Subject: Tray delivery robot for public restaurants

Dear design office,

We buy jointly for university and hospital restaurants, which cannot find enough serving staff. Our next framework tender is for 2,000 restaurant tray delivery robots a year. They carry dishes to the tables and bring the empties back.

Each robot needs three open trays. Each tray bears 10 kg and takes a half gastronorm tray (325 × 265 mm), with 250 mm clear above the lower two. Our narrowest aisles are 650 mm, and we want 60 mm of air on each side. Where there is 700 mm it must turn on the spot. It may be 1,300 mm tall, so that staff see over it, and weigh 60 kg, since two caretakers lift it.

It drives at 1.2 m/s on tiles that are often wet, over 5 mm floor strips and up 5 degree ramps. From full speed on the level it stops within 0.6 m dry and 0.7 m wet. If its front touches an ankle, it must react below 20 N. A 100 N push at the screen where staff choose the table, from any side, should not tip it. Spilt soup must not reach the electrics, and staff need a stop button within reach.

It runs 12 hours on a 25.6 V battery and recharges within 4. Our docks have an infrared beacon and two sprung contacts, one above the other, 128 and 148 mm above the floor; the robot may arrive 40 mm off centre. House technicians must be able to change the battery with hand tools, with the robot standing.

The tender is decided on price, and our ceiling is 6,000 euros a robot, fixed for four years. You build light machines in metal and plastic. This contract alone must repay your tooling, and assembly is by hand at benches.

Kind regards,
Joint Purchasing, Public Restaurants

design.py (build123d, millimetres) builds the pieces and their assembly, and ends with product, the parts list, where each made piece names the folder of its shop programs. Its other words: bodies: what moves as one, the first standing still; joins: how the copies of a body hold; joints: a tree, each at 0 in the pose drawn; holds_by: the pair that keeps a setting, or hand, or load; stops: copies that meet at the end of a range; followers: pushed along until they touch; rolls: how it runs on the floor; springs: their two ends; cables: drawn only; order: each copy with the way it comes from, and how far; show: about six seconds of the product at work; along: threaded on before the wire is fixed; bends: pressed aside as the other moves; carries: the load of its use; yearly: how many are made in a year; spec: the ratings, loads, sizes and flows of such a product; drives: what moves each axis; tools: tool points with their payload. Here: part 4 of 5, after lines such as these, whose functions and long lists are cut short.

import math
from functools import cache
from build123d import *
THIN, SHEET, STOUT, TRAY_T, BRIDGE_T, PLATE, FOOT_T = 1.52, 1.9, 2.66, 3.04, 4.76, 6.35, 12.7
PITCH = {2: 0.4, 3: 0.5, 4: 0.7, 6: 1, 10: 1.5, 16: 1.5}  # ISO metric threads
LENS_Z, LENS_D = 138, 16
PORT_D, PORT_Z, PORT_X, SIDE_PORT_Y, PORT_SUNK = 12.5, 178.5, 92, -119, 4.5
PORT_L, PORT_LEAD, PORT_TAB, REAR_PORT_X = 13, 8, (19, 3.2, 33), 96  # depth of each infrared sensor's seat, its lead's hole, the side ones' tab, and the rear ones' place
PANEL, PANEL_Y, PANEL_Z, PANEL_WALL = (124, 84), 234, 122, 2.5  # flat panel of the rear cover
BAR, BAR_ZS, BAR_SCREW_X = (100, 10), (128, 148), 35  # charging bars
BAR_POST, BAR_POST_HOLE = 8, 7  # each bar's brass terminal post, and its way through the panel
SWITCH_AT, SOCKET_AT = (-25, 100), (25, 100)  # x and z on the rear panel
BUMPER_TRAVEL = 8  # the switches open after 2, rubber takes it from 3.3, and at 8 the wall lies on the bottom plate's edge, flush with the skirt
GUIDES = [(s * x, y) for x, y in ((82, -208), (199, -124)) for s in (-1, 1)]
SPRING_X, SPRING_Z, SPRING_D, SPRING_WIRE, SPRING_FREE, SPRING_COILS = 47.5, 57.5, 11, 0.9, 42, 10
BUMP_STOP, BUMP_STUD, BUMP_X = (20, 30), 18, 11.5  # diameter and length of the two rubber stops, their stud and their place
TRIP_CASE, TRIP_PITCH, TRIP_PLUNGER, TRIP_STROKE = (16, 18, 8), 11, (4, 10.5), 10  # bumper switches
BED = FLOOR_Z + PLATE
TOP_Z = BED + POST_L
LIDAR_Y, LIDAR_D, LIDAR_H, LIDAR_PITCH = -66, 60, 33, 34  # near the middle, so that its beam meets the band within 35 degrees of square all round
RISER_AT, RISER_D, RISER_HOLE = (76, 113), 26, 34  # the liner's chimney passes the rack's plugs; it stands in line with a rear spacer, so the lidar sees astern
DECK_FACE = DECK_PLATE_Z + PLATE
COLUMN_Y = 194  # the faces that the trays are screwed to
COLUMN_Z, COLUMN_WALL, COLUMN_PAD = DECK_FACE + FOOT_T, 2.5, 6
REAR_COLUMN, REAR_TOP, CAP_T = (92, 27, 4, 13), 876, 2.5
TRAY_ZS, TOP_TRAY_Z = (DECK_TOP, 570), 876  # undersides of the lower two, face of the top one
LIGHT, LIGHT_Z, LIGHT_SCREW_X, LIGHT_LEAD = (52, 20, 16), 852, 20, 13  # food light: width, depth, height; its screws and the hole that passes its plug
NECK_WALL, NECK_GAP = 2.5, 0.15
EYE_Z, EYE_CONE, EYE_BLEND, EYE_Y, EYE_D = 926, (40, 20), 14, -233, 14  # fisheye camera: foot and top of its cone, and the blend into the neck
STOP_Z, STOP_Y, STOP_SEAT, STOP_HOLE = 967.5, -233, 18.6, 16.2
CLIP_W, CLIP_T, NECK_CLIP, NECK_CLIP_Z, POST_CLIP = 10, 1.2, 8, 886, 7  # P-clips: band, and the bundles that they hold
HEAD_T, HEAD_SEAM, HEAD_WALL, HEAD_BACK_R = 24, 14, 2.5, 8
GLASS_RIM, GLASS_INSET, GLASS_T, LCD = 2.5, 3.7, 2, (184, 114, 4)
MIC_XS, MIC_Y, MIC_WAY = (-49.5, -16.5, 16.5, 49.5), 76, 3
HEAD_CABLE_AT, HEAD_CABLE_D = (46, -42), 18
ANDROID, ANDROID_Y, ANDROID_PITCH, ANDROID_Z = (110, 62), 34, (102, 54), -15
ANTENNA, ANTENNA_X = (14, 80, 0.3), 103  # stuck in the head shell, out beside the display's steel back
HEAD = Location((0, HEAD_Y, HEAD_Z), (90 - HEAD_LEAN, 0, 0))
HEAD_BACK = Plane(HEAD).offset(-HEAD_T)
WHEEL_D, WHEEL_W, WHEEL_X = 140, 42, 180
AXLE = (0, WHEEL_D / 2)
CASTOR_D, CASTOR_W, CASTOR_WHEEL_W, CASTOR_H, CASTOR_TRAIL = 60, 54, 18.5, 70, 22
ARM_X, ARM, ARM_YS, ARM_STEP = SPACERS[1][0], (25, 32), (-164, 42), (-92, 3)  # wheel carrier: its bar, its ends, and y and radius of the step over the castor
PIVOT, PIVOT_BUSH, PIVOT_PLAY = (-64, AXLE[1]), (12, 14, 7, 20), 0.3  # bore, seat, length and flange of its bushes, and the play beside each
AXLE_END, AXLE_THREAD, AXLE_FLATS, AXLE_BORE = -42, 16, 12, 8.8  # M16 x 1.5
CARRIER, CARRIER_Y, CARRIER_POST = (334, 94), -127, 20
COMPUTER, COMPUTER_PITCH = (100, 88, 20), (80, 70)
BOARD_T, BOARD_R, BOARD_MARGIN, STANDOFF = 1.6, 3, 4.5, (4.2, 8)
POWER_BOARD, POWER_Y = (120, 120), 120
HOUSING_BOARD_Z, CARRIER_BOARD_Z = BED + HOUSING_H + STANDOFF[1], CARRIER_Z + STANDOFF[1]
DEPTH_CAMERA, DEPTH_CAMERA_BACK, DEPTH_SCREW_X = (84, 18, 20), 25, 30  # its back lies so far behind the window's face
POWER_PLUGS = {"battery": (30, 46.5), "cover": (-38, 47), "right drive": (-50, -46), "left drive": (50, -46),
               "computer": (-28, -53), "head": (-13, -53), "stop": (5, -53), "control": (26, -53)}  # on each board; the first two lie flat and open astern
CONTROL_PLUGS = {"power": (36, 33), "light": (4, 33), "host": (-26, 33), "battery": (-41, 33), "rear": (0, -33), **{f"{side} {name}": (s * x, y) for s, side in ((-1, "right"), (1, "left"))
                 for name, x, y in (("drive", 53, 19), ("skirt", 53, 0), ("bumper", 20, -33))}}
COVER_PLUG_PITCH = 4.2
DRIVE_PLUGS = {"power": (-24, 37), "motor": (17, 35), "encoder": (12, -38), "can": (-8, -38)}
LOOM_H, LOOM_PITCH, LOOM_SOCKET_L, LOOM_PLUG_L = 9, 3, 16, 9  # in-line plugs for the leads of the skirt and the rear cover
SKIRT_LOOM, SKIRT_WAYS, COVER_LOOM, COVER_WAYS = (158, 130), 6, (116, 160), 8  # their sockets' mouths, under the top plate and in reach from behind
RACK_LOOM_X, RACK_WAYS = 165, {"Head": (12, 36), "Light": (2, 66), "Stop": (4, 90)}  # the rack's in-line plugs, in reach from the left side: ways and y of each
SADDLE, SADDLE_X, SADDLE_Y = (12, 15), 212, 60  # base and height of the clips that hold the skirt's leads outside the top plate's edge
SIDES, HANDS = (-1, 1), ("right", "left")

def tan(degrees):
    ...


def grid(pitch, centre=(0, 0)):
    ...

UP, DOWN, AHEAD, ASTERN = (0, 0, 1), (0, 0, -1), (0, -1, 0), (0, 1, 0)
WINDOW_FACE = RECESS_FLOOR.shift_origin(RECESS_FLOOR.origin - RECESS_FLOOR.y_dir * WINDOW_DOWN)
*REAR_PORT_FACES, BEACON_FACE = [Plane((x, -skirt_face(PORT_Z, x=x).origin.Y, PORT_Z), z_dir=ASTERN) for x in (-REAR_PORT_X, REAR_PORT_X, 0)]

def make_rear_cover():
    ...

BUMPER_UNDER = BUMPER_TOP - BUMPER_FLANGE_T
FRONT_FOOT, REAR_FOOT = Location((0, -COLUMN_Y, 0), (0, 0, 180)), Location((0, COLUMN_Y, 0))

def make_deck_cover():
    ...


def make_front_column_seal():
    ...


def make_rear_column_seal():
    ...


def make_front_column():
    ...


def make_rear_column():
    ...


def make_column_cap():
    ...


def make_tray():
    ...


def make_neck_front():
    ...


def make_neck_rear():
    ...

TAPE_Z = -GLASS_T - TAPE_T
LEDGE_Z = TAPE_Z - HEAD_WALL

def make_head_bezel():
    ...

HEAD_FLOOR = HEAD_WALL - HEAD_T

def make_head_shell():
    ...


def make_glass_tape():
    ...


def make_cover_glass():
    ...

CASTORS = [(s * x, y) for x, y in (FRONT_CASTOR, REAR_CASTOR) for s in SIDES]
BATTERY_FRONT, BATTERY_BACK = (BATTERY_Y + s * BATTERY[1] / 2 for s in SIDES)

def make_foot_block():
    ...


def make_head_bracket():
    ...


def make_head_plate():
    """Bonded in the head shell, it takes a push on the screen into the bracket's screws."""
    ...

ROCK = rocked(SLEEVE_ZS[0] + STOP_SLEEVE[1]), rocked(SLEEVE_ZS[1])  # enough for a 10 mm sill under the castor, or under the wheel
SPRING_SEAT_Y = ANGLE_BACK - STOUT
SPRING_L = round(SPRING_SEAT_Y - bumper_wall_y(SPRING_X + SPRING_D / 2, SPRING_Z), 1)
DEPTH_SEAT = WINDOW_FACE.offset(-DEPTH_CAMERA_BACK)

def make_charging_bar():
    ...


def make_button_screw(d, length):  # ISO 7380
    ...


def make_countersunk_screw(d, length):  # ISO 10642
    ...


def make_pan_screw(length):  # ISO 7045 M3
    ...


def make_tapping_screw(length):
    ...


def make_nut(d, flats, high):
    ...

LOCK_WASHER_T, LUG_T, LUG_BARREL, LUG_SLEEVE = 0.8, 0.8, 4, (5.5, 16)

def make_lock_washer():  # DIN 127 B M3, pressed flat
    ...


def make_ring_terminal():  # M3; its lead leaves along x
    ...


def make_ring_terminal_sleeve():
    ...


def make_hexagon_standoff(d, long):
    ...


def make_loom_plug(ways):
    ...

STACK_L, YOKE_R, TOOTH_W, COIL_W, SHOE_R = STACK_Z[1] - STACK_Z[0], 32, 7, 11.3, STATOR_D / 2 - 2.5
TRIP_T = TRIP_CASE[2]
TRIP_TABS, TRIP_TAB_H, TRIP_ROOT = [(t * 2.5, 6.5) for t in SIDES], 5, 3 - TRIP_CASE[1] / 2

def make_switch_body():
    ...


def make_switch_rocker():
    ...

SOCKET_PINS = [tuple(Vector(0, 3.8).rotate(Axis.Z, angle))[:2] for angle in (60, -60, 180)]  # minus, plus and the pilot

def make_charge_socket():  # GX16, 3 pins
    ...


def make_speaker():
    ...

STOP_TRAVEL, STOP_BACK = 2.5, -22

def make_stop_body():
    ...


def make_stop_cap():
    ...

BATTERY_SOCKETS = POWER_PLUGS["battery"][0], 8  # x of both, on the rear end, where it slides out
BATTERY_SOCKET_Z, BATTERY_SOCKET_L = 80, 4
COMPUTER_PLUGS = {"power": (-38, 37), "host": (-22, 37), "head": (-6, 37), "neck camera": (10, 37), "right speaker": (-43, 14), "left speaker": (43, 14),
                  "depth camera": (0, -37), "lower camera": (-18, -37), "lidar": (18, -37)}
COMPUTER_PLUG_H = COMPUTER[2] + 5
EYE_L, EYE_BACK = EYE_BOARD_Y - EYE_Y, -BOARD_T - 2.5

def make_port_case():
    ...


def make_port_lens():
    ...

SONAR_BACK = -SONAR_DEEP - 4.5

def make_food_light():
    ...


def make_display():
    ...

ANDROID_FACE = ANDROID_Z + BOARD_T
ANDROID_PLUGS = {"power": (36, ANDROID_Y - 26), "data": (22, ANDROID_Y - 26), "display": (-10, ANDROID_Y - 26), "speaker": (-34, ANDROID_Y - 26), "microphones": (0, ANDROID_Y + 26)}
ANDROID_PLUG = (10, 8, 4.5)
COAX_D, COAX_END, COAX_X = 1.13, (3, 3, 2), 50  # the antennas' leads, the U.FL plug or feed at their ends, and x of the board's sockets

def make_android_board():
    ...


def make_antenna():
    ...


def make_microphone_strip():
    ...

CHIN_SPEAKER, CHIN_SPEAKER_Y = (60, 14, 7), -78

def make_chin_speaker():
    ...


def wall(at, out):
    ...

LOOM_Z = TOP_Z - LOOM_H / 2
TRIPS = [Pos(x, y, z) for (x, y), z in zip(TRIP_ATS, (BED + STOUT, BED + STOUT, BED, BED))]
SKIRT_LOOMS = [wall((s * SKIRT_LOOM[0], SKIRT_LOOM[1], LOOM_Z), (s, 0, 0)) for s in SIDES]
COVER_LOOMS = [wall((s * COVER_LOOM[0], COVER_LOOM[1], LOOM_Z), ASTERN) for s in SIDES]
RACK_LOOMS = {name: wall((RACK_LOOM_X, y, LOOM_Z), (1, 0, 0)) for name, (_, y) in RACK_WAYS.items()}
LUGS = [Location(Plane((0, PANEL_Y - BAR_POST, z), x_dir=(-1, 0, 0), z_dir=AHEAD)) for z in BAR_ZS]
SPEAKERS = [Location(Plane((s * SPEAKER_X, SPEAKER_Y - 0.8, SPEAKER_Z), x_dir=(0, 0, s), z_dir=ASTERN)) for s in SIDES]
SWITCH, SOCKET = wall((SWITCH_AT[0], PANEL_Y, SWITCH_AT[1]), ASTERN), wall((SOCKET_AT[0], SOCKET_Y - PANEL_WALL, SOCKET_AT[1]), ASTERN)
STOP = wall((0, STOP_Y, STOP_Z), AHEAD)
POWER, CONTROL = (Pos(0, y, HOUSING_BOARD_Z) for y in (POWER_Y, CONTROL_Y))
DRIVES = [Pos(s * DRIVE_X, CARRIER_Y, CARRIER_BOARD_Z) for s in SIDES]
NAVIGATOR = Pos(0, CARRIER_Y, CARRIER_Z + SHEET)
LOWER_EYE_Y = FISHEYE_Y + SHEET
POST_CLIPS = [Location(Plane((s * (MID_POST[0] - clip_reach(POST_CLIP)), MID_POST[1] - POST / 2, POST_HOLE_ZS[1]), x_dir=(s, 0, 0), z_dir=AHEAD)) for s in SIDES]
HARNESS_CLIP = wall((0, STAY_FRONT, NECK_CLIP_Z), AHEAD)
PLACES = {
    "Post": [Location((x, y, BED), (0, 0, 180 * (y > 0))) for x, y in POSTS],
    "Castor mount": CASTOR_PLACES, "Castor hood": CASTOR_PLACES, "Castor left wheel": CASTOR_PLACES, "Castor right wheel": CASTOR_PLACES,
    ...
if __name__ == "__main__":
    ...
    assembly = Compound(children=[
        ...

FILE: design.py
        *[place * make_button_screw(6, 16) for place in PLACES["Deck screw"]],  # Deck screw
        *[place * make_foot_block() for place in PLACES["Foot block"]],  # Foot block
        *[place * make_countersunk_screw(6, 25) for place in PLACES["Column screw"]],  # Column screw
        *[place * make_button_screw(6, 16) for place in PLACES["Foot screw"]],  # Foot screw
        Location() * make_deck_cover(),  # Deck cover-1
        *[place * make_tapping_screw(16) for place in PLACES["Deck cover screw"]],  # Deck cover screw
        FRONT_FOOT * Pos(0, 0, COLUMN_Z) * make_front_column(),  # Front column-1
        REAR_FOOT * Pos(0, 0, COLUMN_Z) * make_rear_column(),  # Rear column-1
        FRONT_FOOT * Pos(0, 0, COLUMN_Z) * make_front_column_seal(),  # Front column seal-1
        REAR_FOOT * Pos(0, 0, COLUMN_Z) * make_rear_column_seal(),  # Rear column seal-1
        REAR_FOOT * Pos(0, 0, REAR_TOP) * make_column_cap(),  # Column cap-1
        *[place * make_tray() for place in PLACES["Tray"]],  # Tray
        *[place * make_button_screw(4, 8) for place in PLACES["Tray screw"]],  # Tray screw
        wall((0, COLUMN_Y, LIGHT_Z), AHEAD) * make_food_light(),  # Food light-1
        *[place * make_pan_screw(25) for place in PLACES["Light screw"]],  # Light screw
        Location() * make_head_bracket(),  # Head bracket-1
        *[place * make_countersunk_screw(4, 10) for place in PLACES["Head bracket screw"]],  # Head bracket screw
        Location() * make_neck_front(),  # Neck front-1
        Location() * make_neck_rear(),  # Neck rear-1
        *[place * make_tapping_screw(16) for place in PLACES["Neck screw"]],  # Neck screw
        *[place * make_tapping_screw(9.5) for place in PLACES["Upper neck screw"]],  # Upper neck screw
        *[place * make_tapping_screw(8) for place in PLACES["Neck camera screw"]],  # Neck camera screw
        STOP * make_stop_body(),  # Stop button-1
        STOP * make_stop_cap(),  # Stop button cap-1
        STOP * Pos(0, 0, -NECK_WALL - 2) * make_nut(16, 18, 2),  # Stop button nut-1
        HEAD * make_head_shell(),  # Head shell-1
        HEAD * Pos(0, 0, HEAD_FLOOR) * make_head_plate(),  # Head plate-1
        *[place * make_button_screw(4, 10) for place in PLACES["Head shell screw"]],  # Head shell screw
        HEAD * make_android_board(),  # Android board-1
        *[place * make_tapping_screw(8) for place in PLACES["Android screw"]],  # Android screw
        *[place * make_antenna() for place in PLACES["Antenna"]],  # Antenna
        HEAD * make_head_bezel(),  # Head bezel-1
        HEAD * Pos(0, 0, TAPE_Z) * make_glass_tape(),  # Glass tape-1
        HEAD * make_cover_glass(),  # Cover glass-1
        HEAD * make_display(),  # Display-1
        HEAD * make_microphone_strip(),  # Microphone strip-1
        HEAD * make_chin_speaker(),  # Chin speaker-1
        *[place * make_tapping_screw(9.5) for place in PLACES["Bezel screw"]],  # Bezel screw
        Location() * make_rear_cover(),  # Rear cover-1
        *[place * make_button_screw(4, 10) for place in PLACES["Rear cover screw"]],  # Rear cover screw
        *[place * make_charging_bar() for place in PLACES["Charging bar"]],  # Charging bar
        *[place * make_pan_screw(8) for place in PLACES["Bar screw"]],  # Bar screw
        *[place * make_hexagon_standoff(3, BAR_POST) for place in PLACES["Bar post"]],  # Bar post
        *[place * make_ring_terminal() for place in PLACES["Ring terminal"]],  # Ring terminal
        *[place * make_ring_terminal_sleeve() for place in PLACES["Ring terminal sleeve"]],  # Ring terminal sleeve
        *[place * make_lock_washer() for place in PLACES["Terminal washer"]],  # Terminal washer
        *[place * make_pan_screw(6) for place in PLACES["Terminal screw"]],  # Terminal screw
        Location(BEACON_FACE) * make_port_case(),  # Dock receiver-1
        Location(BEACON_FACE) * make_port_lens(),  # Dock receiver lens-1
        *[place * make_loom_plug(COVER_WAYS) for place in PLACES["Cover plug"]],  # Cover plug
        SWITCH * make_switch_body(),  # Power switch-1
        SWITCH * make_switch_rocker(),  # Power switch rocker-1
        SOCKET * make_charge_socket(),  # Charge socket-1
        SOCKET * Pos(0, 0, PANEL_WALL) * make_nut(16, 18, 2),  # Charge socket nut-1
        *[place * make_speaker() for place in SPEAKERS],  # Speaker
        *[place * make_tapping_screw(6.5) for place in PLACES["Speaker screw"]],  # Speaker screw
    ])


# ---------------------------------------------------------------- the product

def copies(*names):
    return [f"{name}-{k + 1}" for name in names for k in range(len(PLACES.get(name, [0])))]


def on_side(k, *names):
    """The copies on the right (0) or the left (1) side."""
    return [copy for name in names for n in [len(PLACES[name]) // 2] for copy in copies(name)[k * n:(k + 1) * n]]


def each(name, other, how):
    """Joins of every copy of one piece with its own copy of another."""
    ours, theirs = copies(name), copies(other)
    return [[copy, theirs[k * len(theirs) // len(ours)], how] for k, copy in enumerate(ours)]


def put(what, way=None, travel=30):
    step = {"put": copies(what) if isinstance(what, str) and what[0] != "@" else [what] if isinstance(what, str) else what}
    return step | ({"from": [round(v, 4) for v in way], "travel": travel} if way else {})


def group(name, *steps):
    return {"group": name, "steps": list(steps)}


def thread(d, start, end, male=False, pitch=None):
    return {"male": male, "d": d, "pitch": pitch or PITCH[d], "from": list(start), "to": list(end)}


def made(name, material, finish, **more):
    return {name: {"folder": name.lower().replace(" ", "_"), "material": material, "finish": finish, **more}}


def bought(name, sold_as, material, finish, grams, **more):
    return {name: {"bought": sold_as, "material": material, "finish": finish, "grams": grams, **more}}


def standard(sold_as, *names, **more):
    return {name: {"bought": sold_as, **more} for name in names}


def point(place, *at):
    return tuple((place * Pos(*at)).position)


def lead(d, finish, *corners, moving=("frame", 0)):
    """A cable through corners, each rounded; the first few may lie on a moving body."""
    corners = [Vector(c) for c in corners]
    ways = [(b - a).normalized() for a, b in zip(corners, corners[1:])]
    through = [(0, corners[0], ways[0])]
    for k, (a, b) in enumerate(zip(ways, ways[1:]), 1):
        radius, half = 3.1 * d, a.get_angle(b) / 2
        middle = corners[k] + (b - a).normalized() * radius * (1 / math.cos(math.radians(half)) - 1)
        through += [(k, corners[k] - a * radius * tan(half), a), *[(k, middle, (a + b).normalized())][:half > 25], (k, corners[k] + b * radius * tan(half), b)]
    through.append((len(ways), corners[-1], ways[-1]))
    body, count = moving
    return {"d": d, "finish": finish, "through": [[body if k < count else "frame", [round(v, 2) for v in at], [round(v, 4) for v in way]] for k, at, way in through]}


def plug(board, at, lane, shift=0, high=BOARD_T):
    """Down from a lane into an upright plug."""
    x, y, z = point(board, *at, high)
    return [(x + shift, y, lane), (x + shift, y, z)]


def computer_plug(name, lane, shift=0):
    return plug(NAVIGATOR, COMPUTER_PLUGS[name], lane, shift, COMPUTER_PLUG_H)


def to_rack_socket(name, shift=0):
    """Under the lanes of the harness, and up into the back of one of the rack's sockets."""
    x, y, z = point(RACK_LOOMS[name], shift, 0, -LOOM_SOCKET_L)
    return [(x - 32, y, UNDER_LANES), (x - 10, y, z), (x, y, z)]


def up_chimney(name, place, shift=0):
    """From one of the rack's plugs round a loop, which leaves 190 of free tail, and up its place in the liner's chimney."""
    x, y, z = point(RACK_LOOMS[name], shift, 0, LOOM_PLUG_L)
    return [(x, y, z), (x + 13, y, z), (x + 13, y, UNDER_LANES - 6), *((RISER_AT[0] + 4.4 * place, RISER_AT[1] + 2.6 * place, up) for up in (UNDER_LANES - 6, DECK_RUN))]


def to_neck(place, top):
    """Forward under the deck cover, and up the front column through its place in the clip."""
    across_x, y, _ = point(HARNESS_CLIP, place[0], 0, NECK_CLIP / 2 + CLIP_T + place[1])
    return [(2 * across_x, -150, DECK_RUN), (across_x, y, DECK_RUN), (across_x, y, top)]


def to_cover_plug(column, upper, z):
    """From height z round a hanging loop, which lets the rear cover stand 100 off, to one of the eight ways of the power board's rear plug."""
    lane, way, inner = -49 - 3 * column, POWER_PLUGS["cover"][0] + COVER_PLUG_PITCH * (1.5 - column), 3 * (not upper)
    top, pin = POWER_FACE + 6.8 - COVER_PLUG_PITCH * (not upper), POWER_Y + POWER_PLUGS["cover"][1] - (6.4 if upper else 0.9)
    return [(lane, 193 + inner, z), (lane, 193 + inner, 58 + inner), (lane, 217 - inner, 58 + inner), (lane, 217 - inner, 136), (way, 217 - inner, top), (way, pin, top)]


def from_switch(k, side, top):
    """Straight up from one terminal of a bumper switch."""
    x, y, z = point(TRIPS[k], *TRIP_TABS[side > 0], TRIP_T + TRIP_TAB_H)
    return [(x, y, z), (x, y, top)]


def to_cover_loom(k, x, shift):
    """Down at x, round a hanging loop, and up into the rear cover's in-line plug."""
    end = point(COVER_LOOMS[k], -SIDES[k] * shift, 0, LOOM_PLUG_L)
    return [(SIDES[k] * x, 181, 96), (end[0], 181, 96), (end[0], 181, LOOM_Z), end]


def to_skirt_loom(k, shift, rise):
    """Astern through the skirt's two saddles to its in-line plug."""
    s, z = SIDES[k], LOOM_Z + rise
    x, y, _ = point(SKIRT_LOOMS[k], s * shift, 0, LOOM_PLUG_L)
    return [(s * (SADDLE_X + shift), -84, z), (s * (SADDLE_X + shift), 84, z), (s * (196 + shift), y, z), (x, y, z)]


def to_head(name, shift):
    """Round the neck's bosses, through the back of the head, to the Android board."""
    hole, (across_x, up_y) = HEAD_CABLE_AT[0] + shift, ANDROID_PLUGS[name]
    return [(hole - 10, -209, 927), (hole - 10, -209, 962), point(HEAD, hole, HEAD_CABLE_AT[1] - 12, -HEAD_T - 34), point(HEAD, hole, HEAD_CABLE_AT[1] + 4, HEAD_RUN),
            point(HEAD, across_x, -12, HEAD_RUN), point(HEAD, across_x, up_y - ANDROID_PLUG[1] / 2, HEAD_RUN)]


LANES, UNDER_LANES, DECK_RUN, HEAD_RUN = (179, 184, 190), 171, DECK_FACE + 8, ANDROID_FACE + ANDROID_PLUG[2] / 2  # heights at which the harness runs
BLACK, RED, GREY, BLUE = "black rubber", "red rubber", "grey rubber", "blue rubber"
PAIR = ((BLACK, -1), (RED, 1))
SOCKET_Z, POWER_FACE = BED + BATTERY_SOCKET_Z, HOUSING_BOARD_Z + BOARD_T
CORES = ((-1.3, 1.3, 33.5), (1.3, 1.3, 33.5), (1.3, -1.3, 36.2), (-1.3, -1.3, 34))  # x and y in the axle of three phases and the encoder's cable, and the z at which each leaves it

# Rails, all from the power board; the frame is isolated from them, and no mains comes aboard
#   VBAT     25.6 V, 40 A   battery, by a 4 mm2 pair and XT60; charged at 7 A from the socket or the dock bars, by 1.5 mm2 pairs, through a diode each and a 10 A fuse
#   DRIVE    25.6 V, 15 A   one for each drive board: 15 A fuse, relay for 16 A at 30 V DC, then a transistor that holds the inrush to 9 A; 2.5 mm2 pair and XT30
#   VSW      25.6 V, 5 A    through the main switch; feeds both step-down stages and, through the stop button, both relays' coils
#   12V_NAV  12 V, 3 A      computer, which gives the lidar and the three cameras 5 V over USB
#   12V      12 V, 3 A      Android board (3.3 V for screen and microphones) and control board (5 V 3 A for the sensors, 3.3 V 0.8 A);
#                           it goes on along the CAN cables, and keeps the drives' logic alive through a diode when their relays are open
# Loads and inputs
#   hub motors, 7.5 A rated and 15 A peak: three half bridges on each drive board, a shunt in each; an 18 A plug and three 1.5 mm2 silicone cores through the hollow axle.
#     Like others of their kind they have no holding brake
#   Hall sensors and encoders: each drive board's timer inputs; a seven-core cable through the axle
#   stop button, the red four-core cable up the front column: one contact drops both relays, the other turns off the transistors behind them. The control board reads both,
#     won't start if they differ, and has the drives brake at 1.5 m/s2, each into its own resistor
#   charge socket's pilot pin, which the charger's plug bridges to minus: it drops both relays, so the robot can't drive off on its cord, and is an input of the control board
#   drives and the battery's protection board: CAN from the control board, the grey cables; the control board itself: USB from the computer
#   sonars and the skirt's infrared sensors: control board inputs, by an in-line plug on each side; four bumper switches: an input each
#   rear infrared sensors and dock receiver: control board inputs, by the rear cover's two in-line plugs; the dock's voltage: an input from the power board
#   food light: the control board's 12 V low-side switch, up the rear column
#   lidar, depth camera and both fisheye cameras: the computer's USB; rear speakers: its amplifier, by the rear cover's in-line plugs; its fan is its own
#   screen, microphones and chin speaker: the Android board, which has Ethernet from the computer, the blue cable up the front column
#   antennas, one for WiFi and one for 4G: the Android board's two U.FL sockets, by their own 50 ohm coaxial leads
# The rack's five leads end in three in-line plugs of different sizes: head supply with Ethernet and the neck camera's USB (twisted pairs, screens carried through), stop button, food light
# Plugs that are alike carry the same signals on the same pins
cables = [
    *[lead(3.4, colour, *[(BATTERY_SOCKETS[0] + t * 3.6, y, z) for y, z in ((BATTERY_BACK + BATTERY_SOCKET_L, SOCKET_Z), (212, SOCKET_Z), (212, POWER_FACE + 4.2), (POWER_Y + POWER_PLUGS["battery"][1], POWER_FACE + 4.2))])
      for colour, t in PAIR],
    lead(2.4, GREY, *[(BATTERY_SOCKETS[1], y, z) for y, z in ((BATTERY_BACK + BATTERY_SOCKET_L, SOCKET_Z), (198, SOCKET_Z), (198, LANES[2]), (150, LANES[2]))], *plug(CONTROL, CONTROL_PLUGS["battery"], LANES[2])),
    *[lead(2.4, colour, point(place, LUG_SLEEVE[0] + 4, 0, LUG_BARREL / 2), point(place, 31, 0, LUG_BARREL / 2), *to_cover_plug(column, True, z - 12))
      for colour, place, z, column in zip((BLACK, RED), LUGS, BAR_ZS, (1, 0))],
    *[lead(d, colour, point(SOCKET, *pin, -12), point(SOCKET, *pin, -back), (0, 196, z), *to_cover_plug(column, upper, z))
      for pin, d, colour, back, z, column, upper in zip(SOCKET_PINS, (2.4, 2.4, 1.3), (BLACK, RED, BLUE), (27.5, 24.5, 24.5), (112.5, 109.5, 106.5), (1, 0, 2), (False, False, True))],
    *[lead(2, RED, (SWITCH_AT[0], PANEL_Y - 22, z), (SWITCH_AT[0], 196 - 3 * upper, z), *to_cover_plug(3, upper, z)) for upper, z in ((False, SWITCH_AT[1] - 3.5), (True, SWITCH_AT[1] + 3.5))],
    lead(3.4, GREY, *plug(POWER, POWER_PLUGS["control"], LANES[0])[::-1], *plug(CONTROL, CONTROL_PLUGS["power"], LANES[0])),
    lead(3.4, BLACK, *plug(POWER, POWER_PLUGS["computer"], LANES[1])[::-1], *computer_plug("power", LANES[1])),
    lead(3, GREY, *plug(CONTROL, CONTROL_PLUGS["host"], LANES[0])[::-1], *computer_plug("host", LANES[0])),
    lead(3, BLACK, *plug(POWER, POWER_PLUGS["head"], LANES[2])[::-1], (20, 48, LANES[2]), (44, 48, LANES[1]), (66, 46, UNDER_LANES), *to_rack_socket("Head", 6)),
    *[lead(d, colour, *computer_plug(name, 150)[::-1], (16 - shift, -52, LANES[1]), (44 - shift, 4, LANES[1]), (54 - shift, 14 + shift / 2, LANES[1]), (78 - shift, 36 + shift, UNDER_LANES), *to_rack_socket("Head", shift))
      for d, colour, name, shift in ((3.4, BLUE, "head", 0), (2.4, GREY, "neck camera", -6))],
    lead(3.4, RED, *plug(POWER, POWER_PLUGS["stop"], LANES[1])[::-1], (44, 60, LANES[1]), (68, 64, UNDER_LANES), *to_rack_socket("Stop")),
    lead(2.4, BLACK, *plug(CONTROL, CONTROL_PLUGS["light"], LANES[1])[::-1], (22, 54, LANES[1]), (44, 54, LANES[1]), (66, 54, UNDER_LANES), *to_rack_socket("Light")),
    lead(3, BLACK, *up_chimney("Head", 0, 6), *to_neck((-1.9, -1.3), 903), *to_head("power", -3)),
    lead(3.4, BLUE, *up_chimney("Head", -1), *to_neck((1.6, -1.3), 898), *to_head("data", 3)),
    lead(2.4, GREY, *up_chimney("Head", -2, -6), *to_neck((1.6, 1.8), 896), (0, -214, 908), (0, -214, EYE_Z - 2.5)),
    lead(3.4, RED, *up_chimney("Stop", 2), *to_neck((-1.4, 1.7), 896), (-8, -208, 912), (-8, -208, 940), (-3.5, -212, 955), (-3.5, -212, STOP_Z - 3.3)),
    lead(2.4, BLACK, *up_chimney("Light", 1), (0, 150, DECK_RUN), (0, COLUMN_Y + 15, DECK_RUN), (0, COLUMN_Y + 15, LIGHT_Z), (0, COLUMN_Y, LIGHT_Z)),
    lead(3, BLACK, (0, LIDAR_Y, TOP_Z - 3), (0, LIDAR_Y, 142), *computer_plug("lidar", 142)),
    lead(3, BLUE, point(Location(DEPTH_SEAT), 0, 0, -3), point(Location(DEPTH_SEAT), 0, 0, -22), *computer_plug("depth camera", 146)),
    lead(2.4, GREY, (0, LOWER_EYE_Y - EYE_BACK, LENS_Z), (0, -194, LENS_Z), *computer_plug("lower camera", LENS_Z)),
    lead(2.4, BLACK, point(Location(BEACON_FACE), 0, 0, -PORT_L), (0, 203, PORT_Z), (-40, 203, 187), (-58, 215, 190), (-104, 215, 190), (-101, 181, 168), *to_cover_loom(0, 101, 4.5)),
]

for k, (s, hand) in enumerate(zip(SIDES, HANDS)):
    motor = PLACES["Axle"][k]
    clip_x, clip_y, _ = point(POST_CLIPS[k], 0, 0, POST_CLIP / 2 + CLIP_T)
    ends = [plug(DRIVES[k], DRIVE_PLUGS["motor"], lane, shift, BOARD_T + 12) for lane, shift in ((186, -7.5), (189, 0), (186, 7.5))] + [plug(DRIVES[k], DRIVE_PLUGS["encoder"], 183)]
    cables += [
        *[lead(2.8, colour, *plug(POWER, POWER_PLUGS[f"{hand} drive"], LANES[2], shift)[::-1], (s * 78 + shift, 50, LANES[2]), (s * 78 + shift, -56, LANES[0]), (s * 78 + shift, -80, 160),
               *plug(DRIVES[k], DRIVE_PLUGS["power"], 136, shift)) for colour, shift in ((RED, 2.5), (BLACK, -2.5))],
        lead(3, GREY, *plug(CONTROL, CONTROL_PLUGS[f"{hand} drive"], LANES[0])[::-1], (s * 70, 0, LANES[0]), (s * 70, -76, LANES[0]), *plug(DRIVES[k], DRIVE_PLUGS["can"], 150)),
        *[lead(d, colour, point(motor, x, end_y, z), point(motor, x, y, z), point(motor, x, y, AXLE_END - 12.5 + s * y), (s * 83 + y, x - 14, 104), *[(clip_x + y, clip_y + x, up) for up in (130, end[0][2])], *end,
               moving=(f"{hand} carrier", 3))
          for (x, y, z), d, colour, end_y, end in zip(CORES, (2.4, 2.4, 2.4, 2.5), (RED, BLUE, BLACK, GREY), (*[YOKE_R - 5] * 3, -21), ends)],
        lead(2.4, BLACK, point(PLACES["Sonar"][k], 0, 0, SONAR_BACK), point(PLACES["Sonar"][k], 0, 0, SONAR_BACK - 14), (s * 150, -184, 170), (s * 195, -130, 190), (s * 197, -106, 190), *to_skirt_loom(k, 1.3, -0.7)),
        lead(2.4, BLACK, point(PLACES["Infrared sensor"][k], 0, 0, -PORT_L), (s * PORT_X, -196, PORT_Z), (s * 150, -176, 186), (s * 191, -126, 192), (s * 194, -104, 192), *to_skirt_loom(k, 0, 1.5)),
        lead(2.4, BLACK, point(PLACES["Infrared sensor"][k + 2], 0, 0, -PORT_L), (s * 188, SIDE_PORT_Y, PORT_Z), (s * 190, -100, 186), *to_skirt_loom(k, -1.3, -0.7)),
        lead(3.4, BLACK, point(SKIRT_LOOMS[k], 0, 0, -LOOM_SOCKET_L), (s * 128, SKIRT_LOOM[1], LOOM_Z), (s * 108, 70, LOOM_Z), (s * 108, 6, LANES[2]), *plug(CONTROL, CONTROL_PLUGS[f"{hand} skirt"], LANES[2])),
        *[lead(1.3, colour, *from_switch(k, t, 86), (s * 30 + t, -182, 110), (s * 30 + t, -182, 160),
               (s * 28 + t, -70, 160), *plug(CONTROL, CONTROL_PLUGS[f"{hand} bumper"], 176, s * (t * s - 1) * 1.25)) for colour, t in PAIR],
        *[lead(1.3, colour, *from_switch(k + 2, s * t, 78), (s * (190 + t), -87, 112), (s * 150, -78, 152 + t),
               (s * 40, -74, 152 + t), *plug(CONTROL, CONTROL_PLUGS[f"{hand} bumper"], 176, s * (t + 1) * 1.25)) for colour, t in PAIR],
        lead(2.4, BLACK, point(PLACES["Infrared sensor"][k + 4], 0, 0, -PORT_L), (s * REAR_PORT_X, 181, PORT_Z), *to_cover_loom(k, REAR_PORT_X, -4.5)),
        *[lead(1.3, colour, point(SPEAKERS[k], t * 3, -18, -9), point(SPEAKERS[k], t * 3, -30 - t, -9), *to_cover_loom(k, 88 - t, t)) for colour, t in PAIR],
        lead(3, BLACK, point(COVER_LOOMS[k], s * 3, 0, -LOOM_SOCKET_L), (s * 113, 130, LOOM_Z), (s * 94, 100, LANES[1]), (s * 94, -12, LANES[1]), *plug(CONTROL, CONTROL_PLUGS["rear"], LANES[1], s * 4)),
        lead(2.4, GREY, point(COVER_LOOMS[k], -s * 3, 0, -LOOM_SOCKET_L), (s * 119, 130, LOOM_Z), (s * 99, 100, LANES[0]), (s * 99, 0, LANES[0]), (s * 80, -22, LANES[0]), (s * 60, -56, 172), *computer_plug(f"{hand} speaker", 168)),
    ]
cables += [
    lead(0.5, "#c88a2a plastic", point(HEAD, -10, -30, -GLASS_T - LCD[2]), point(HEAD, -10, -30, HEAD_RUN), point(HEAD, -10, ANDROID_PLUGS["display"][1] - 4, HEAD_RUN)),
    *[lead(1, colour, point(HEAD, t - 24, CHIN_SPEAKER_Y + 7, -9), point(HEAD, t - 24, -58, -9), point(HEAD, t - 34, -20, HEAD_RUN), point(HEAD, t - 34, ANDROID_PLUGS["speaker"][1] - 4, HEAD_RUN))
      for colour, t in PAIR],
    *[lead(0.7, colour, point(HEAD, x, MIC_Y, LEDGE_Z - 3.5), point(HEAD, x, MIC_Y, HEAD_RUN), point(HEAD, x, ANDROID_PLUGS["microphones"][1] + 4, HEAD_RUN))
      for colour, x in ((BLACK, -2.4), (RED, -0.8), (GREY, 0.8), (BLUE, 2.4))],
    *[lead(COAX_D, BLACK, *[point(HEAD, s * (ANTENNA_X - out), 0, HEAD_FLOOR + COAX_END[2] / 2) for out in (COAX_END[0] / 2, 20)],
           *[point(HEAD, s * (COAX_X + out), ANDROID_Y, ANDROID_FACE + COAX_END[2] / 2) for out in (15, COAX_END[0] / 2)]) for s in SIDES],
]


def corner_steps(k):
    """One hub motor and its carrier, built on the bench, go down between the lugs, and the pin goes in from inboard. The bearings are pressed in by their outer rings, and then slide on the axle."""
    out, inward, hand = (SIDES[k], 0, 0), (-SIDES[k], 0, 0), HANDS[k]

    def ours(*names):
        return on_side(k, *names)

    return [
        group(f"{hand} rotor", put(ours("Hub")), put(ours("Small bearing inner ring", "Small bearing outer ring"), inward, 50), put(ours("Magnet ring"), inward, 50), put(ours("Tyre"), out, 50)),
        group(f"{hand} motor cover", put(ours("Hub cover")), put(ours("Large bearing inner ring", "Large bearing outer ring"), out), put(ours("Shaft seal"), inward), put(ours("Encoder ring"), out),
              put(ours("Hub O-ring"), out)),
        group(f"{hand} motor", put(ours("Axle")), put(ours("Axle lining"), inward, 80),
              *[put([copy], tuple(Plane(place).z_dir)) for copy, place in zip(ours("Lead grommet"), PLACES["Lead grommet"][2 * k:])], put(ours("Stator", "Windings", "Encoder reader"), out, 40),
              put(ours("Bearing shim"), out), put(f"@{hand} rotor", out, 50), put(f"@{hand} motor cover", inward, 80), put(ours("Hub screw"), inward)),
        group(f"{hand} carrier", put(ours("Wheel carrier")), put(f"@{hand} motor", out, 60), put(ours("Axle nut"), inward)),
        *[put([copy], way, 10) for copy, way in zip(ours("Pivot bush"), (out, inward))],
        put(f"@{hand} carrier", UP, 200), put(ours("Pivot pin"), inward, 45), put(ours("Pivot screw"), UP),
    ]


CASTOR_PARTS = ("Castor mount", "Castor hood", "Castor left wheel", "Castor right wheel")
CASTOR_NAMES = [f"{hand} {end} castor" for end in ("front", "rear") for hand in HANDS]
TWIN_CASTOR = "twin-wheel apparatus castor 60, M10 x 15, 50 kg, ball bearings in wheels and swivel, polyurethane treads"
BUFFER = "rubber bump stop 20 x 30, one stud M6 x 18, 55 shore A"
LUG = "crimp ring terminal M3, blue, 1.5-2.5 mm2"
BEACON = "infrared beacon receiver, 38 kHz, in a 12.5 mm barrel, 5 V 2 mA"
PLUNGERS = [f"{hand} {where} plunger" for where in ("bumper", "corner") for hand in HANDS]
STATOR = "hub motor stator 99 x 24, 18 slots, wound for 24 V 150 W, with Hall sensors and 1024-line magnetic encoder reader"
DOOR_SWITCH = "plunger door switch 16 x 18 x 8, 10 mm stroke, opens after 2 mm, 1 NC, 1 A 30 V"
ROCKER = "round rocker switch, hole 20, on-off, 10 A 250 V"
STOP_BUTTON = "latching stop button, 16 mm hole, small red cap, 2 NC, 3 A 30 V"
SCREEN = "8 inch LCD with bonded touch cover glass, 3.3 V, backlight 2 W"
INFRARED = "infrared distance sensor in a 12.5 mm barrel, 5 V 20 mA"
STEEL, ALUMINIUM, WHITE, DARK = "mild steel S235", "aluminium 6061-T6", "white plastic", "black plastic"
TO_GLASS, OFF_GLASS, WINDOW_OUT = tuple(HEAD_BACK.z_dir), tuple(-HEAD_BACK.z_dir), tuple(WINDOW_FACE.z_dir)
ALONG_X = [1, 0, 0]

product = {
    "name": "Three-tray restaurant delivery robot",
    "yearly": 2000,
    "pieces": {
        **made("Bottom plate", STEEL, "black paint"), **made("Castor bridge", STEEL, "black paint"), **made("Castor bracket", STEEL, "black paint"), **made("Post", STEEL, "black paint"),
        **made("Top plate", STEEL, "black paint"), **made("Deck plate", STEEL, "black paint"),
        **made("Wheel carrier", ALUMINIUM, "aluminium"), **made("Pivot lug", STEEL, "black paint"), **made("Pivot pin", "hardened shaft steel", "ground steel"),
        **made("Stop post", ALUMINIUM, "aluminium"), **made("Stop sleeve", "rubber NR", BLACK),
        **made("Axle", "steel C45", "zinc steel"), **made("Hub", "aluminium A356", "aluminium"), **made("Hub cover", "aluminium A356", "aluminium"),
        **made("Axle lining", "silicone", RED), **made("Lead grommet", "silicone", RED), **made("Tyre", "rubber NR", BLACK), **made("Wheel well", "PP", DARK),
        **made("Bumper", "ABS", "#8c8c8e plastic"), **made("Bumper guide", ALUMINIUM, "aluminium"), **made("Bumper bracket", STEEL, "zinc steel"), **made("Bumper spring", "stainless steel 304", "stainless steel"),
        **made("Battery housing", "galvanised steel DX51D", "zinc steel"), **made("Battery chock", "galvanised steel DX51D", "zinc steel"), **made("Battery pad", "foam", "black foam"),
        **made("Board carrier", "galvanised steel DX51D", "zinc steel"), **made("Camera bracket", "galvanised steel DX51D", "zinc steel"), **made("Lidar mount", "aluminium 5052-H32", "aluminium"),
        **made("Power board", "FR4", "green plastic"), **made("Control board", "FR4", "green plastic"), **made("Drive board", "FR4", "green plastic"),
        **made("Front skirt", "ABS", WHITE), **made("Rear cover", "ABS", WHITE), **made("Slot liner", "PC", DARK), **made("Deck cover", "ABS", WHITE),
        **made("Depth window", "PC", DARK), **made("Sonar sleeve", "silicone", WHITE), **made("Charging bar", "brass C360", "nickel"),
        **made("Deck spacer", ALUMINIUM, "black anodised aluminium"), **made("Foot block", ALUMINIUM, "aluminium"),
        **made("Front column seal", "silicone", WHITE), **made("Rear column seal", "silicone", WHITE),
        **made("Front column", "aluminium 6063-T6", "white paint"), **made("Rear column", "aluminium 6063-T6", "white paint"), **made("Column cap", "ABS", WHITE),
        **made("Tray", "aluminium 5052-H32", "#232325 paint"), **made("Head bracket", "structural steel S355", "zinc steel"), **made("Head plate", "aluminium 5052-H32", "aluminium"),
        **made("Neck front", "PC-ABS", WHITE), **made("Neck rear", "PC-ABS", WHITE), **made("Head shell", "PC-ABS", WHITE), **made("Head bezel", "PC-ABS", WHITE),
        **made("Glass tape", "foam", "black foam"), **made("Liner gasket", "foam", "black foam"),  # closed cells; the gasket has adhesive above and a slip film below
        **bought("Castor mount", TWIN_CASTOR, "steel", "zinc steel", 30, threads=[thread(10, (0, 0, 0), (0, 0, 15), True)]), **bought("Castor hood", TWIN_CASTOR, "pa6", DARK, 50),
        **bought("Castor left wheel", TWIN_CASTOR, "pa6", DARK, 42), **bought("Castor right wheel", TWIN_CASTOR, "pa6", DARK, 42),
        **bought("Pivot bush", "flanged composite bush 12 x 14 x 7, flange 20", "mild steel strip with sintered bronze and PTFE lining", "tin-plated steel", 3.35),
        **bought("Bump stop stud", BUFFER, "zinc steel", "zinc steel", 8.6, threads=[thread(6, (0, 0, 0), (0, 0, -BUMP_STUD), True)]), **bought("Bump stop", BUFFER, "rubber", BLACK, 10),
        **bought("Stop washer", "large or penny washer M6, 30 x 1.5, zinc steel", "mild steel", "zinc steel", 7.94),
        **bought("Shaft seal", "rotary shaft seal 20 x 35 x 7, type AS, nbr", "rubber", BLACK, 10),
        **bought("Bearing shim", "shim ring 15 x 21 x 1, steel, DIN 988", "steel strip, cold rolled", "steel", 1.332),
        **bought("Stator", STATOR, "electrical steel", "steel", 695), **bought("Windings", STATOR, "copper", "copper", 250), **bought("Encoder reader", STATOR, "FR4", "green plastic", 4),
        **bought("Magnet ring", "rotor ring 110 x 100 x 24 with 20 NdFeB magnets, for a 24 V 150 W hub motor", "steel", "nickel", 277),
        **bought("Encoder ring", "multipole magnetic encoder ring 50 x 56 x 3", "bonded ferrite", "black ferrite", 6),
        **bought("Bumper switch", DOOR_SWITCH, "pbt", DARK, 2.8), **bought("Bumper switch plunger", DOOR_SWITCH, "acetal", WHITE, 0.25),
        **bought("Carrier post", "male-female hexagon standoff M4 x 20 + 8, 7 across flats, brass", "brass", "brass", 7.21,
                 threads=[thread(4, (0, 0, -1.05), (0, 0, -8), True), thread(4, (0, 0, CARRIER_POST), (0, 0, CARRIER_POST - 8))]),
        **bought("Bar post", "male-female hexagon standoff M3 x 8 + 6, 5.5 across flats, brass", "brass", "brass", 1.78,
                 threads=[thread(3, (0, 0, -0.75), (0, 0, -6), True), thread(3, (0, 0, BAR_POST), (0, 0, BAR_POST - 6))]),
        **bought("Ring terminal", LUG, "copper, tinned", "tin", 0.59), **bought("Ring terminal sleeve", LUG, "pvc", "blue plastic", 0.09),
        **bought("Terminal washer", "spring lock washer M3, DIN 127 B, 3.1 x 6.2 x 0.8", "zinc steel", "zinc steel", 0.114),
        **bought("Skirt socket", "in-line socket, 6 ways, 3 mm pitch, keyed, with adhesive base", "pa6", DARK, 2), **bought("Skirt plug", "in-line plug, 6 ways, 3 mm pitch, keyed and latched", "pa6", DARK, 1.6),
        **bought("Cover socket", "in-line socket, 8 ways, 3 mm pitch, keyed, with adhesive base", "pa6", DARK, 2.5), **bought("Cover plug", "in-line plug, 8 ways, 3 mm pitch, keyed and latched", "pa6", DARK, 2),
        **{piece: entry for name, (ways, _) in RACK_WAYS.items() for piece, entry in (
            bought(f"{name} socket", f"in-line socket, {ways} ways, 3 mm pitch, keyed, with adhesive base", "pa6", DARK, 0.5 + ways / 4)
            | bought(f"{name} plug", f"in-line plug, {ways} ways, 3 mm pitch, keyed and latched", "pa6", DARK, (2 + ways) / 5)).items()},
        **bought("Wire saddle", "self-adhesive nylon wire saddle, 12 x 12, 15 high", "pa6", WHITE, 0.45),
        **bought("Guide washer", "large or penny washer M4, 16 x 1.2, zinc steel", "mild steel", "zinc steel", 1.76),
        **bought("Motor cable clip", "nylon P-clip 7 mm, 10 wide, M4, black", "pa6", DARK, 0.7, flexible=True), **bought("Harness clip", "nylon P-clip 8 mm, 10 wide, M4, black", "pa6", DARK, 0.75, flexible=True),
        **bought("Battery", "LiFePO4 battery pack 25.6 V 20 Ah, 40 A, with protection board, thermistor and strap handle", "ABS", "blue plastic", 4800),
        **bought("Computer", "navigation computer module 12 V 15 W with fan, USB, Ethernet and speaker amplifier", "aluminium", "black anodised aluminium", 380,
                 threads=[thread(3, (x, y, 0), (x, y, 6)) for x, y in grid(COMPUTER_PITCH)]),
        **bought("Lidar", "scanning lidar 360 degrees, 12 m, USB, 5 V 2 W", "PC", DARK, 110, threads=[thread(3, (x, y, 0), (x, y, 6)) for x, y in grid((LIDAR_PITCH,) * 2)]),
        **bought("Depth camera", "infrared stereo depth camera with pattern projector, USB, 5 V 2 W", "aluminium", DARK, 60, threads=[thread(3, (s * DEPTH_SCREW_X, 0, 0), (s * DEPTH_SCREW_X, 0, 6)) for s in SIDES]),
        **bought("Fisheye camera", "5 MP camera module with M12 fisheye lens, USB, 5 V 1 W", "FR4", DARK, 12),
        **bought("Lens dome", "dome window 16 mm, smoked acrylic", "acrylic", "#1c2024 plastic", 0.6),
        **bought("Infrared sensor", INFRARED, "ABS", WHITE, 2), **bought("Infrared lens", INFRARED, "PC", DARK, 0.2),
        **bought("Dock receiver", BEACON, "ABS", WHITE, 2), **bought("Dock receiver lens", BEACON, "PC", DARK, 0.2),
        **bought("Sonar", "ultrasonic ranging module with two 16 mm transducers, 40 kHz, 5 V 15 mA", "aluminium", "#9a9c9e paint", 12),
        **bought("Food light", "LED shelf light 12 V 1.5 W", "PC", DARK, 18),
        **bought("Stop button", STOP_BUTTON, "pa6", "#b9b9b9 plastic", 7, threads=[thread(16, (0, 0, 0), (0, 0, -10), True, 1)]), **bought("Stop button cap", STOP_BUTTON, "PC", "#e2402a plastic", 2),
        **bought("Stop button nut", "panel nut M16 x 1, 18 across flats", "brass", "nickel", 1.4, threads=[thread(16, (0, 0, 0), (0, 0, 2), pitch=1)]),
        **bought("Android board", "Android computer board 12 V 6 W with WiFi, 4G and amplifier", "FR4", "green plastic", 55),
        **bought("Antenna", "self-adhesive film antenna 80 x 14 for 4G and WiFi, 698-6000 MHz, with coaxial lead and U.FL plug", "polyimide", DARK, 0.8),
        **bought("Cover glass", SCREEN, "glass", "#050506 plastic", 195), **bought("Display", SCREEN, "steel", "zinc steel", 160),
        **bought("Microphone strip", "linear array of four MEMS microphones, 3.3 V", "FR4", "green plastic", 3),
        **bought("Chin speaker", "box loudspeaker 60 x 14 x 7, 8 ohm, 2 W", "ABS", DARK, 8),
        **bought("Speaker", "loudspeaker 40 mm with square frame, 4 ohm, 3 W", "zinc steel", "zinc steel", 44),
        **bought("Power switch", ROCKER, "pa6", DARK, 4.1), **bought("Power switch rocker", ROCKER, "pc", DARK, 1.6),
        **bought("Charge socket", "GX aviation connector, 16 mm panel socket, 3 pins, 125 V, 7 A", "zinc alloy, nickel plated", "nickel", 12.2, threads=[thread(16, (0, 0, 0), (0, 0, 11.5), True, 1)]),
        **bought("Charge socket nut", "panel nut M16 x 1, 18 across flats", "brass", "nickel", 1.4, threads=[thread(16, (0, 0, 0), (0, 0, 2), pitch=1)]),
        **standard("BEARING 6004", "Large bearing inner ring", "Large bearing outer ring"), **standard("BEARING 6002", "Small bearing inner ring", "Small bearing outer ring"),
        **standard("ISO4032 M10", "Castor nut"), **standard("ISO4032 M6", "Bump stop nut"), **standard("ISO4026 M6x10", "Pivot screw"), **standard("ISO4032 M16x1.5", "Axle nut"), **standard("CLINCH M3", "Lower camera nut"),
        **standard("ISO2338 6x8", "Skirt dowel"), **standard("INSERT M3x3", "Skirt insert"), **standard("ORING 107x1.5", "Hub O-ring"), **standard("STUD M6x25", "Spring stud"), **standard("STANDOFF M3x8", "Housing standoff", "Carrier standoff"),
        **standard("ISO10642 M6x16", "Top plate screw"), **standard("ISO10642 M6x25", "Column screw"),
        **standard("ISO10642 M4x10", "Head bracket screw"), **standard("ISO10642 M4x12", "Bumper screw"),
        **standard("ISO4762 M2x10", "Switch screw"), **standard("ISO4762 M3x10", "Hub screw"),
        **standard("ISO7380 M4x8", "Tray screw", finish="blackened steel"), **standard("ISO7380 M4x10", "Head shell screw", "Rear cover screw", finish="blackened steel"),
        **standard("ISO7380 M4x8", "Well screw", "Bumper bracket screw", "Chock screw", "Housing screw", "Carrier screw", "Camera bracket screw", "Lidar mount screw", "Liner screw", "Guide screw", "Clip screw"),
        **standard("ISO7380 M6x16", "Foot screw", "Stop post screw", "Spacer screw", "Deck screw"), **standard("ISO7380 M3x10", "Skirt screw"), **standard("ISO7380 M3x6", "Board screw", "Drive board screw"),
        **standard("ISO7045 M3x6", "Computer screw", "Depth camera screw", "Lower camera screw", "Terminal screw"),
        **standard("ISO7045 M3x8", "Lidar screw", "Bar screw"), **standard("ISO7045 M3x25", "Light screw", finish="blackened steel"),
        **standard("TAPPING 2.9x6.5", "Speaker screw"), **standard("TAPPING 2.9x8", "Neck camera screw", "Android screw"), **standard("TAPPING 2.9x9.5", "Bezel screw", "Upper neck screw"), **standard("TAPPING 2.9x16", "Neck screw", "Deck cover screw"),
    },
    "bodies": {
        "frame": ["Bottom plate-1"],
        **{body: parts for k, hand in enumerate(HANDS) for body, parts in {
            f"{hand} carrier": on_side(k, "Wheel carrier", "Pivot pin", "Pivot screw", "Axle", "Axle nut", "Axle lining", "Lead grommet", "Stator", "Windings", "Encoder reader",
                                       "Large bearing inner ring", "Small bearing inner ring", "Bearing shim") + [f"Castor mount-{k + 1}"],
            f"{hand} wheel": on_side(k, "Hub", "Hub cover", "Hub screw", "Tyre", "Magnet ring", "Encoder ring", "Large bearing outer ring", "Small bearing outer ring", "Shaft seal", "Hub O-ring"),
        }.items()},
        **{name: [copy] for name, copy in zip(PLUNGERS, copies("Bumper switch plunger"))},
        **{body: [f"{part}-{k + 1}"] for k, name in enumerate(CASTOR_NAMES) for body, part in zip((name, f"{name} wheel a", f"{name} wheel b"), CASTOR_PARTS[1:])},
        "bumper": ["Bumper-1"], "stop cap": ["Stop button cap-1"], "rocker": ["Power switch rocker-1"],
    },
    "joins": [
        # MIG fillet welds, in a jig
        *each("Post", "Bottom plate", "weld"), *each("Pivot lug", "Bottom plate", "weld"), *[["Castor bridge-1", other, "weld"] for other in ("Bottom plate-1", "Post-1", "Post-2")],
        *[[f"Castor bracket-{k + 1}", other, "weld"] for k in (0, 1) for other in ("Bottom plate-1", f"Post-{k + 5}")],
        *each("Stop sleeve", "Stop post", "press"), *each("Pivot bush", "Pivot lug", "press"), *each("Skirt dowel", "Top plate", "press"),
        *[join for name in ("Stator", "Axle lining", "Lead grommet") for join in each(name, "Axle", "press")],
        *each("Large bearing outer ring", "Hub cover", "press"), *each("Shaft seal", "Hub cover", "press"), *each("Small bearing outer ring", "Hub", "press"),
        *each("Magnet ring", "Hub", "glue"), *each("Tyre", "Hub", "glue"), *each("Encoder ring", "Hub cover", "glue"),
        # These are self-clinching: the sheet flows into a groove under each head
        *each("Spring stud", "Bumper bracket", "press"), *each("Housing standoff", "Battery housing", "press"), *each("Carrier standoff", "Board carrier", "press"), *each("Lower camera nut", "Camera bracket", "press"),
        ["Battery pad-1", "Battery chock-2", "glue"], *each("Head plate", "Head shell", "glue"), *each("Antenna", "Head shell", "glue"), *each("Liner gasket", "Slot liner", "glue"),
        *[[copy, "Front skirt-1", "glue"] for copy in copies("Depth window", "Lens dome", "Wire saddle") + copies("Infrared sensor")[:4]], *each("Skirt insert", "Front skirt", "press"),  # set in hot
        *[[copy, "Rear cover-1", "glue"] for copy in copies("Dock receiver") + copies("Infrared sensor")[4:]],
        *[join for name in ("Skirt", "Cover", *RACK_WAYS) for join in each(f"{name} socket", "Top plate", "glue") + each(f"{name} plug", f"{name} socket", "snap")],
        *each("Front column seal", "Front column", "press"), *each("Rear column seal", "Rear column", "press"),
        *each("Sonar sleeve", "Front skirt", "press"), *each("Sonar", "Sonar sleeve", "press"), *each("Column cap", "Rear column", "glue"),
        *[join for name in ("Glass tape", "Microphone strip", "Chin speaker") for join in each(name, "Head bezel", "glue")], *each("Cover glass", "Glass tape", "glue"), *each("Power switch", "Rear cover", "snap"),
    ],
    "joints": [
        *[joint for k, (s, hand) in enumerate(zip(SIDES, HANDS)) for joint in (
            {"name": f"{hand} suspension", "type": "hinge", "on": "frame", "moves": f"{hand} carrier", "at": [s * ARM_X, *PIVOT], "axis": ALONG_X, "range": ROCK},
            {"name": f"{hand} wheel", "type": "hinge", "on": f"{hand} carrier", "moves": f"{hand} wheel", "at": [s * WHEEL_X, *AXLE], "axis": ALONG_X})],
        *[{"name": name, "type": "slide", "on": "frame", "moves": name, "at": point(place, 0, TRIP_ROOT, TRIP_T / 2), "axis": ASTERN, "range": [0, TRIP_STROKE]} for name, place in zip(PLUNGERS, TRIPS)],
        *[joint for (x, y), name, body in zip(CASTORS, CASTOR_NAMES, ("right carrier", "left carrier", "frame", "frame")) for joint in (
            {"name": name, "type": "hinge", "on": body, "moves": name, "at": [x, y, CASTOR_H], "axis": UP},
            *({"name": f"{name} wheel {ab}", "type": "hinge", "on": name, "moves": f"{name} wheel {ab}", "at": [x, y + CASTOR_TRAIL, CASTOR_D / 2], "axis": ALONG_X} for ab in "ab"))],
        {"name": "bumper", "type": "slide", "on": "frame", "moves": "bumper", "at": [0, GUIDES[0][1], BUMPER_UNDER], "axis": ASTERN, "range": [0, BUMPER_TRAVEL]},
        {"name": "stop button", "type": "slide", "on": "frame", "moves": "stop cap", "at": [0, STOP_Y, STOP_Z], "axis": ASTERN, "range": [0, STOP_TRAVEL], "holds_by": ["Stop button-1", "Stop button cap-1"]},
        {"name": "power switch", "type": "hinge", "on": "frame", "moves": "rocker", "at": point(SWITCH, 0, 0, 0), "axis": ALONG_X, "range": [0, 20], "holds_by": ["Power switch-1", "Power switch rocker-1"]},
    ],
    "stops": [
        *[{"joint": f"{hand} suspension", "at": at, "between": [f"Wheel carrier-{k + 1}", sleeve]} for k, hand in enumerate(HANDS) for at, sleeve in zip(ROCK, on_side(k, "Stop sleeve"))],
        *[{"joint": "bumper", "at": at, "between": ["Bumper-1", other]} for at, other in ((0, "Bumper guide-1"), (BUMPER_TRAVEL, "Bottom plate-1"))],
    ],
    "followers": [{"joint": name, "between": [copy, "Bumper-1"], "toward": -1} for name, copy in zip(PLUNGERS, copies("Bumper switch plunger"))],
    "bends": [[copy, "Bumper-1"] for copy in copies("Bump stop")],
    "springs": [{"copy": copy, "from": ["frame", [s * SPRING_X, SPRING_SEAT_Y, SPRING_Z]], "to": ["bumper", [s * SPRING_X, SPRING_SEAT_Y - SPRING_L, SPRING_Z]]} for s, copy in zip(SIDES, copies("Bumper spring"))],
    # Direct drive: 150 W at 5 N m is 286 rpm; 1.2 m/s needs 164 rpm
    "drives": [{"joint": f"{hand} wheel", "by": on_side(k, "Stator", "Magnet ring"), "rated": 5, "peak": 10, "speed": 982, "brake": False} for k, hand in enumerate(HANDS)],
    "rolls": {"along": AHEAD, "wheels": [*([f"{hand} wheel", f"Tyre-{k + 1}"] for k, hand in enumerate(HANDS)),
                                         *([f"{name} wheel {ab}", f"{part}-{k + 1}"] for k, name in enumerate(CASTOR_NAMES) for ab, part in zip("ab", CASTOR_PARTS[2:]))]},
    "tools": [{"on": f"Tray-{k + 1}", "at": [0, 0, z], "payload_kg": 10} for k, z in enumerate((*(z + TRAY_T for z in TRAY_ZS), TOP_TRAY_Z))],
    "carries": [{"on": [tray], "newtons": 100} for tray in copies("Tray")],
    "cables": cables,
    "order": [
        put("Bottom plate"), put("Post", UP), put("Pivot lug", UP), put("Castor bridge", UP, 60), put("Castor bracket", UP, 170),
        put("Stop post", UP), put(copies("Stop post screw")[:2], DOWN), put(copies("Stop sleeve")[::2], UP, 70), *corner_steps(0), *corner_steps(1),
        put(copies("Stop sleeve")[1::2], UP), put("Stop washer", UP), put(copies("Stop post screw")[2:], UP), put("Wheel well", UP, 130), put("Well screw", UP),
        *[put([f"{name}-{k + 1}" for name in CASTOR_PARTS], DOWN, 60) for k in range(len(CASTORS))], put("Castor nut", UP),
        *[put([f"Bumper switch-{n}", f"Bumper switch plunger-{n}"], UP) for n in (3, 4)], put(copies("Switch screw")[4:], UP),
        group("bumper bracket", put("Bumper bracket"), put("Spring stud", ASTERN), *[put([f"Bump stop stud-{n}", f"Bump stop-{n}"], AHEAD) for n in (1, 2)], put("Bump stop nut", ASTERN),
              *[put([f"Bumper switch-{n}", f"Bumper switch plunger-{n}"], UP) for n in (1, 2)], put(copies("Switch screw")[:4], UP)),
        put("@bumper bracket", UP, 160), put("Bumper bracket screw", UP), put("Motor cable clip", AHEAD), put(copies("Clip screw")[:2], AHEAD),
        put(["Battery chock-1"], UP, 160), put(copies("Chock screw")[:2], UP), put("Battery", UP, 160),
        group("rear chock", put(["Battery chock-2"]), put("Battery pad", AHEAD)), put("@rear chock", ASTERN, 60), put(copies("Chock screw")[2:], UP),
        group("battery housing", put("Battery housing"), put("Housing standoff", DOWN), put(copies("Power board", "Control board"), UP), put("Board screw", UP)),
        put("@battery housing", UP, 160), put("Housing screw", UP), put("Carrier post", UP),
